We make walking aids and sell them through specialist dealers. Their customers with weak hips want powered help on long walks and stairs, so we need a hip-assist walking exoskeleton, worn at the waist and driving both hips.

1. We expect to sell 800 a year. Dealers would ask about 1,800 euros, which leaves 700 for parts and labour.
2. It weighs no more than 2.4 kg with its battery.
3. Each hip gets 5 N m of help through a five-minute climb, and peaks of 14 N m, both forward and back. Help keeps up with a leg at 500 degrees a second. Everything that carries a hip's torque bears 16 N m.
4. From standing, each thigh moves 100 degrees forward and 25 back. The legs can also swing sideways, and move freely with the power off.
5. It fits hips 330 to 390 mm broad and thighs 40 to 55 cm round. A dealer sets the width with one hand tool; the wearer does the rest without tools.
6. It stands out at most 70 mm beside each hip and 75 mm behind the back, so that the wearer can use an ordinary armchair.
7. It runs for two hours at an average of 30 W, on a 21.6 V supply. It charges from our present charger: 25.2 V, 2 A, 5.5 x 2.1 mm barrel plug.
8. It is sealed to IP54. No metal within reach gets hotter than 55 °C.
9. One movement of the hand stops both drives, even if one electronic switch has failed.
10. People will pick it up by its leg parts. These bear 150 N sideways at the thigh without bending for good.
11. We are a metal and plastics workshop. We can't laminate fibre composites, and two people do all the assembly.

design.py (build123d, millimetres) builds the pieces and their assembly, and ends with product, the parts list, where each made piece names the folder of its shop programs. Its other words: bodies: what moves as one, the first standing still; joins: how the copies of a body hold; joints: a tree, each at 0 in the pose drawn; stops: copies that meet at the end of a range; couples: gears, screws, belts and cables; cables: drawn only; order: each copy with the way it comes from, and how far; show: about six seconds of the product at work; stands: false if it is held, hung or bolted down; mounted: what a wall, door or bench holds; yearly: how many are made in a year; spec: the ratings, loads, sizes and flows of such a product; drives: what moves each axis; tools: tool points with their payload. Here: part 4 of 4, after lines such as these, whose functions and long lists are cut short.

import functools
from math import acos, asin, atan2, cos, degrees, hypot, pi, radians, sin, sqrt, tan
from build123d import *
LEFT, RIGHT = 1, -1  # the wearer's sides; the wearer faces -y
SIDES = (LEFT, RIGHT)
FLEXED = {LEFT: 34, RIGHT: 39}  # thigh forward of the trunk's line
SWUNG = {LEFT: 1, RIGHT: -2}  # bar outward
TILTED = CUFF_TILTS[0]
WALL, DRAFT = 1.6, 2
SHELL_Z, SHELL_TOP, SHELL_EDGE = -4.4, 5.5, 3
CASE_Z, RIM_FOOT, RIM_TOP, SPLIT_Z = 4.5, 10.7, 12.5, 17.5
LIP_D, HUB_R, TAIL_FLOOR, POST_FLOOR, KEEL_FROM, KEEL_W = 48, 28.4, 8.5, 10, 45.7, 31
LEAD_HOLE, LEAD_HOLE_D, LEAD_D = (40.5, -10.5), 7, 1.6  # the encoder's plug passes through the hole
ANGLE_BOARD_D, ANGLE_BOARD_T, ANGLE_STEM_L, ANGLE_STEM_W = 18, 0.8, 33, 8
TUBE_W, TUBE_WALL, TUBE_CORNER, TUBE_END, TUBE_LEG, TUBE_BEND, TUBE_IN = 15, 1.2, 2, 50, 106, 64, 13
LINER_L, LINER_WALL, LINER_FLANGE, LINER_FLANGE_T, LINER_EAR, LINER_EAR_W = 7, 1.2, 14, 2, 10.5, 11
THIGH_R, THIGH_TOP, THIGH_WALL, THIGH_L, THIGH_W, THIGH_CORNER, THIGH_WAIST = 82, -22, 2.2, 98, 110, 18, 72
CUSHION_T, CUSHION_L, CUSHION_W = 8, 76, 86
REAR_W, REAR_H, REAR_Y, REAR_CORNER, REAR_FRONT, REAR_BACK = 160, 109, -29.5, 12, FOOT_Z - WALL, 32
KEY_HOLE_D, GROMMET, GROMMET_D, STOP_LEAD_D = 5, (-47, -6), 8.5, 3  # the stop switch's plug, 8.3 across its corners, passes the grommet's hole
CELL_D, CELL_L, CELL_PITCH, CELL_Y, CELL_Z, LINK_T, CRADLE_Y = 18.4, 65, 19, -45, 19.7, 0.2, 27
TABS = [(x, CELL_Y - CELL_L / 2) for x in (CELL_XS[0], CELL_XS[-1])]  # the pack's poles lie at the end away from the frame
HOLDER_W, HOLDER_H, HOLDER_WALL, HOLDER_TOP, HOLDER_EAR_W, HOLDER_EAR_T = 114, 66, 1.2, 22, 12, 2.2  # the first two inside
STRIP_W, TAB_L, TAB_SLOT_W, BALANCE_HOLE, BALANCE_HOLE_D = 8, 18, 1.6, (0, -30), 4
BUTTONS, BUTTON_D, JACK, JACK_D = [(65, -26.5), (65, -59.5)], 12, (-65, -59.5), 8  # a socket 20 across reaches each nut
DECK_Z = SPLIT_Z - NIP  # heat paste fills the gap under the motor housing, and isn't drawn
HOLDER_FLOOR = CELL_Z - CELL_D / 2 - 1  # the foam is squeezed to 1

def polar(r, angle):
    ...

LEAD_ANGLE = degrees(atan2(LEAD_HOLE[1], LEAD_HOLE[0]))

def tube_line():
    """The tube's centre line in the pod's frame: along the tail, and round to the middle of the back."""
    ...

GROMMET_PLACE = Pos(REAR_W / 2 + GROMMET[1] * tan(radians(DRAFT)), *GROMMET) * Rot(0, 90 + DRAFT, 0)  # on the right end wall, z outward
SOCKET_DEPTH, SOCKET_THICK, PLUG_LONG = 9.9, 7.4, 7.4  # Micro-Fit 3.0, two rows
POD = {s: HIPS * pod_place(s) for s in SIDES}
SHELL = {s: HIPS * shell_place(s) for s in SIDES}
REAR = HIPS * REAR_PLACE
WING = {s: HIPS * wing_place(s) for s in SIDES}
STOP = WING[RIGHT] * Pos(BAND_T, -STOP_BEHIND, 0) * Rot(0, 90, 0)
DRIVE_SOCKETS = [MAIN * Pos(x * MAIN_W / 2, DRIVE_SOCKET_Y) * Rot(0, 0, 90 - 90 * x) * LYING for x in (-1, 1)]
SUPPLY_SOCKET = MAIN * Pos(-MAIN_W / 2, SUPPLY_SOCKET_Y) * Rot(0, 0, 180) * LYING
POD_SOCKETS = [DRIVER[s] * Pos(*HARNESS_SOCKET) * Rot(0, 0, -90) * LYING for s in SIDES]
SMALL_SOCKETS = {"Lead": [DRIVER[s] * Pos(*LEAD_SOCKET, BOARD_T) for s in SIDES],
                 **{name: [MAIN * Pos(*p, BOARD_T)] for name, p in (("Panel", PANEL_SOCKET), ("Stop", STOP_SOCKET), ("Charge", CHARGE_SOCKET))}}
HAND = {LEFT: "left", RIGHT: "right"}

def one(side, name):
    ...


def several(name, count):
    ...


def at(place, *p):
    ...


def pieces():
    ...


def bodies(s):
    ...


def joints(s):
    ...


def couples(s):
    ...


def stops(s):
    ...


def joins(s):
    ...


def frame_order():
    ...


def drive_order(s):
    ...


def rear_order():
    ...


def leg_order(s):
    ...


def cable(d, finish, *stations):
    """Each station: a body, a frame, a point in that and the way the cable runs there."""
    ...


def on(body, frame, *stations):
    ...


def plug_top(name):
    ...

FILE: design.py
def harness(s):
    """Plus, minus and the CAN pair, from the main board to a driver. Their loop between the tubes' ends rolls as a side is drawn out."""
    line, x, side, n = tube_line(), -s, f"{HAND[s]} side", SIDES.index(s)  # the rear housing's x runs to the wearer's right
    face, mouth, run_y = SOCKET_DEPTH + PLUG_LONG, TUBE_IN - LINER_FLANGE_T + 0.5, -16.7
    wires = []
    for k, (d, finish) in zip((-1, 0, 1), ((1.8, "red plastic"), (2, "grey plastic"), (1.8, "black plastic"))):
        o = 2.2 * k
        wires.append(cable(d, finish,
                           *on("frame", DRIVE_SOCKETS[n], ((0, -x * o, face), (0, 0, 1))),
                           *on("frame", REAR, ((x * (67 - o), -28.4, -1.5), (0, 1, 0.15)), ((x * 55, run_y - o, 0), (-x, 0, 0)), ((x * 30, run_y - o, 0), (-x, 0, 0))),
                           *on(side, REAR, ((x * mouth, run_y - o, 0), (-x, 0, 0)), ((x * (3.3 - o), run_y / 2, 0), (0, 1, 0)), ((x * mouth, o, 0), (x, 0, 0))),
                           *on(side, POD[s], *[(tuple(line @ (u / 20) + Vector(0, s * o, 0)), tuple(-(line % (u / 20)))) for u in range(17, 0, -1)],
                               ((TUBE_END + 2, s * o - 1.5, SPLIT_Z + 2.5), (-1, 0, 0.15)), ((41.5 + s * o, 6, 24), (0, 1, 0.3)), ((43 + s * o, 16.5, 32), (0.1, 0, 1))),
                           *on(side, POD_SOCKETS[n], ((0, s * o, face + 5), (0, 0, -1)), ((0, s * o, face), (0, 0, -1)))))
    return wires


def angle_lead(s):
    """A four-core lead from the angle board's stem to the driver. Its loop under the tail lets the inner shell be lifted off."""
    side, start, up = f"{HAND[s]} side", (*polar(ANGLE_STEM_L - 3, LEAD_ANGLE), SHELL_Z + WALL + ANGLE_BOARD_T + LEAD_D / 2), (0, 0, 1)
    return cable(LEAD_D, "white plastic",
                 *on(side, POD[s], (start, (*LEAD_HOLE, 0)), ((62, -12, 0), (1, 0, 0)), ((73, -1, 1), (0, 1, 0)), ((64, 8, 2), (-1, 0, 0)), ((55, -1, 3), (0, -1, 0)),
                     ((47, LEAD_HOLE[1], 3), (-1, 0, 0)), ((*LEAD_HOLE, POST_FLOOR), up), ((*LEAD_HOLE, DECK_Z), up)),
                 *on(side, SMALL_SOCKETS["Lead"][SIDES.index(s)], (plug_top("Lead"), (0, 0, -1))))


def stop_lead():
    """Four cores, for the switch's two contacts. It lies slack round the belt's corner, and is gripped by its grommet."""
    return cable(STOP_LEAD_D, "black rubber", *on("right side", STOP, ((0, -12, 5), (0, -1, 0))),
                 *on("right side", WING[RIGHT], ((8, -84, -7), (-0.2, -1, 0.3)), ((-14, -112, 34), (-0.6, -0.3, 0.3))),
                 *on("frame", REAR * GROMMET_PLACE, ((0, 0, 12), (0, 0, -1)), ((0, 0, -6), (0, 0, -1))),
                 *on("frame", REAR, ((63, -48.5, -1), (-1, -0.2, 1)), ((51, -52, 6), (-1, -0.2, 0))), *on("frame", SMALL_SOCKETS["Stop"][0], (plug_top("Stop"), (0, 0, -1))))


def rear_wires():
    """Those that join the two halves have service loops under the cells, so that the battery cover can be laid aside to reach their plugs."""
    under, end, down = HOLDER_FLOOR - HOLDER_WALL - 1.5, CELL_Y + CELL_L / 2, (0, 0, -1)
    rear, wires = functools.partial(on, "frame", REAR), []
    into = lambda name, x: on("frame", SMALL_SOCKETS[name][0], ((x, 0, plug_top(name)[2]), down))
    for k, finish in ((1, "red plastic"), (-1, "black plastic")):
        wires += [
            cable(1.8, finish, *rear(((*TABS[k > 0], under), (0, 1, -0.1)), ((k * 47, -60, under - 1.2 + 1.2 * k), (0, 1, 0)), ((k * 30, CELL_Y + 6, under), (-k, 0, 0)))),  # its joint on the tab is sleeved
            *[cable(1.8, finish, *rear(((30, -49 - 2 * k - row, under), (1, 0, 0)), ((39 - 2 * k - row, -56, under), (0, -1, 0)), ((30, -63 + 2 * k + row, under), (-1, 0, 0)),
                                       ((-52, -61 + 2 * k + row, under), (-1, 0.1, 0)), ((-69 - row, -57 + 1.5 * k, 1.5), down)),
                    *on("frame", SUPPLY_SOCKET, ((-1.5 * row, 1.5 * k, SOCKET_DEPTH + PLUG_LONG), down))) for row in (1, -1)],  # a wire to each pin
            cable(1.2, finish, *rear(((JACK[0], JACK[1] + 1.5 * k, REAR_BACK - 13), down), ((-62, -52 + 0.7 * k, 7), (0.4, 0.4, -1)), ((-52, -50 + 0.7 * k, 2.8), (1, 0, 0)),
                                     ((2, -51 + 0.7 * k, 3), (1, 0, 0)), ((7.5 + 0.7 * k, -56, 3.5), (0, -1, 0.1)), ((-1, -60 - 0.7 * k, 4.5), (-1, 0, 0))), *into("Charge", -k)),
        ]
    for (x, y), d, o in zip(BUTTONS, (2, 1.6), (1, -1)):  # switch and lamp: four cores; mode button: two
        wires.append(cable(d, "grey plastic", *rear(((x, y, REAR_BACK - 21), down), *[((70, -40, 4), (0, -1, 0))] * (o > 0), ((52, -67 - o, 2), (-1, -0.8, 0)), ((4, -75.5 - o, 2), (-1, 0, 0)),
                                                    ((-2 - o, -70, 2), (0, 1, 0)), ((6, -64 + o, 2), (1, 0, 0)), ((27, -60 + o, 4), (1, 0, 0))), *into("Panel", -2 * o)))
    wires.append(cable(1.6, "white plastic", *rear(((0, CELL_Y + 9, under), (0, 1, 0)), ((*BALANCE_HOLE, HOLDER_FLOOR - HOLDER_WALL / 2), (0, 0.5, 1)), ((0, BALANCE_HOLE[1] + 6, HOLDER_FLOOR + 3.5), (0, 1, 0.1)),
                                                   ((0, end, CELL_Z - STRIP_W / 2), (0, 1, 0.3)))))
    return wires


def pose(left, right, swing=0, tilt=14):
    """Both thighs, in degrees forward of the trunk's line."""
    return {**{f"{HAND[s]} hip": a - FLEXED[s] for s, a in zip(SIDES, (left, right))},
            **{f"{HAND[s]} {joint}": a for s in SIDES for joint, a in (("side swing", swing - SWUNG[s]), ("cuff tilt", tilt - TILTED))}}


product = {
    "name": "Hip-assist walking exoskeleton",
    "yearly": 800,
    "pieces": pieces(),
    "bodies": {"frame": ["Frame bridge-1"], **bodies(LEFT), **bodies(RIGHT)},
    "joins": [
        *joins(LEFT), *joins(RIGHT), *[[f"{name} socket-1", "Main board-1", "solder"] for name in ("Supply", "Panel", "Stop", "Charge")],
        ["Jack cap-1", "Charge jack-1", "press"], *[[plug, "Battery cover-1", "press"] for plug in several("Key plug", 2)], ["Lead grommet-1", "Rear housing-1", "press"],
        ["Sound membrane-1", "Battery cover-1", "glue"], ["Stop switch-1", "Right side band-1", "sew"], ["Lumbar stiffener-1", "Waist band-1", "sew"],
        ["Back pad-1", "Waist band-1", "glue"],  # above and below the side bands, so that a flat hand goes in behind it to part the tapes
        *[[piece, "Cell holder-1", "glue"] for piece in ("Protection board-1", *several("Battery foam", 2))],
        *[[f"{half} lip seal-1", "Rear housing-1", "glue"] for half in ("Upper", "Lower")],
        ["Cell tab-1", "Cell-1", "weld"], ["Cell tab-2", "Cell-6", "weld"], *[[f"Cell link-{k}", f"Cell-{k + n}", "weld"] for k in range(1, 6) for n in (0, 1)],
    ],
    "joints": joints(LEFT) + joints(RIGHT),
    "couples": couples(LEFT) + couples(RIGHT),
    "stops": stops(LEFT) + stops(RIGHT),
    # 0.75 N m rated and 2.1 peak at the motor, times 8, less 5% in the gears; 1,570 rpm on 21.6 V
    "drives": [{"joint": f"{HAND[s]} hip", "by": [one(s, "Stator stack"), one(s, "Rotor ring")], "rated": 5.7, "peak": 15.9, "speed": 1000, "brake": False} for s in SIDES],
    # It carries no load of its own: this is the share of a thigh's weight that a cuff lifts at the rated torque.
    "tools": [{"on": one(s, "Thigh cushion"), "at": at(SHELL[s], 0, 0, THIGH_TOP - THIGH_WALL - CUSHION_T), "payload_kg": 1.4} for s in SIDES],
    # Supply rails
    #   Pack: six cells in series, 21.6 V (25.2 V full), 65 Wh, through the protection board to the main board's 20 A fuse.
    #   Charge: 25.2 V, 2 A, from the jack through a 3 A fuse and a diode on the main board into the pack, so that the jack's pin is dead.
    #   Drive bus: pack voltage, 8 A peak and an 8 A fuse to each driver, behind two transistor stages in series, each with a soft start of 0.4 A. The power switch holds the first on through one contact of the stop switch, whose other contact holds the second:
    #   a push on the stop switch opens both stages in hardware, and so cuts both drives also when one stage has failed. At each start the processor checks that the second stage blocks.
    #   3.3 V, 0.15 A: a step-down converter on the main board and on each driver, for processor, radio, inertial sensor, CAN and encoders, the power switch's lamp and the beeper.
    # Each motor: its driver board, 7 A rated and 20 A peak a phase, by three leads soldered through the board; two more bring the windings' thermistor, by which it eases off. No brake and no fan.
    # A sensor on the driver, beside a post of the motor housing, keeps the pod's metal under 48 C: the rated torque lasts about ten minutes from cold, and about 4 N m without end.
    # Rotor encoder: on the driver board. Output encoder: on the angle board, by a four-core lead to the driver.
    # Main board: two 18 AWG wires a pole from the protection board. Each driver: plus, minus (18 AWG) and a CAN pair through its frame tube. Switches, button and jack: a lead each to the main board.
    "cables": [*harness(LEFT), *harness(RIGHT), angle_lead(LEFT), angle_lead(RIGHT), stop_lead(), *rear_wires()],
    # The wires are threaded through the tubes before their contacts go into the plugs; each plug is listed with its socket
    "order": [*frame_order(), *drive_order(LEFT), *drive_order(RIGHT), *rear_order(), *leg_order(LEFT), *leg_order(RIGHT)],
    "show": [
        {"move": pose(0, 0, 3), "seconds": 1.1},
        {"move": pose(32, -20, 6, 10), "seconds": 0.6},
        {"move": pose(-20, 32, 3, 16), "seconds": 0.7},
        {"move": pose(32, -20, 6, 10), "seconds": 0.7},
        {"move": pose(-20, 32, 3, 16), "seconds": 0.7},
        {"move": pose(85, -12, 8, 10), "seconds": 0.9},
        {"move": pose(-12, 85, 8, 16), "seconds": 0.9},
        {"move": dict.fromkeys(pose(0, 0), 0), "seconds": 1},
    ],
    "stands": False,
    "mounted": ["Waist band-1"],  # it is worn
    "spec": {
        "grams": 2400,
        "volts": 21.6, "watts": 30, "run_hours": 2, "ip": 54,
        "loads": [{"joint": f"{HAND[s]} hip", "newton_metres": 16} for s in SIDES],
    },
}
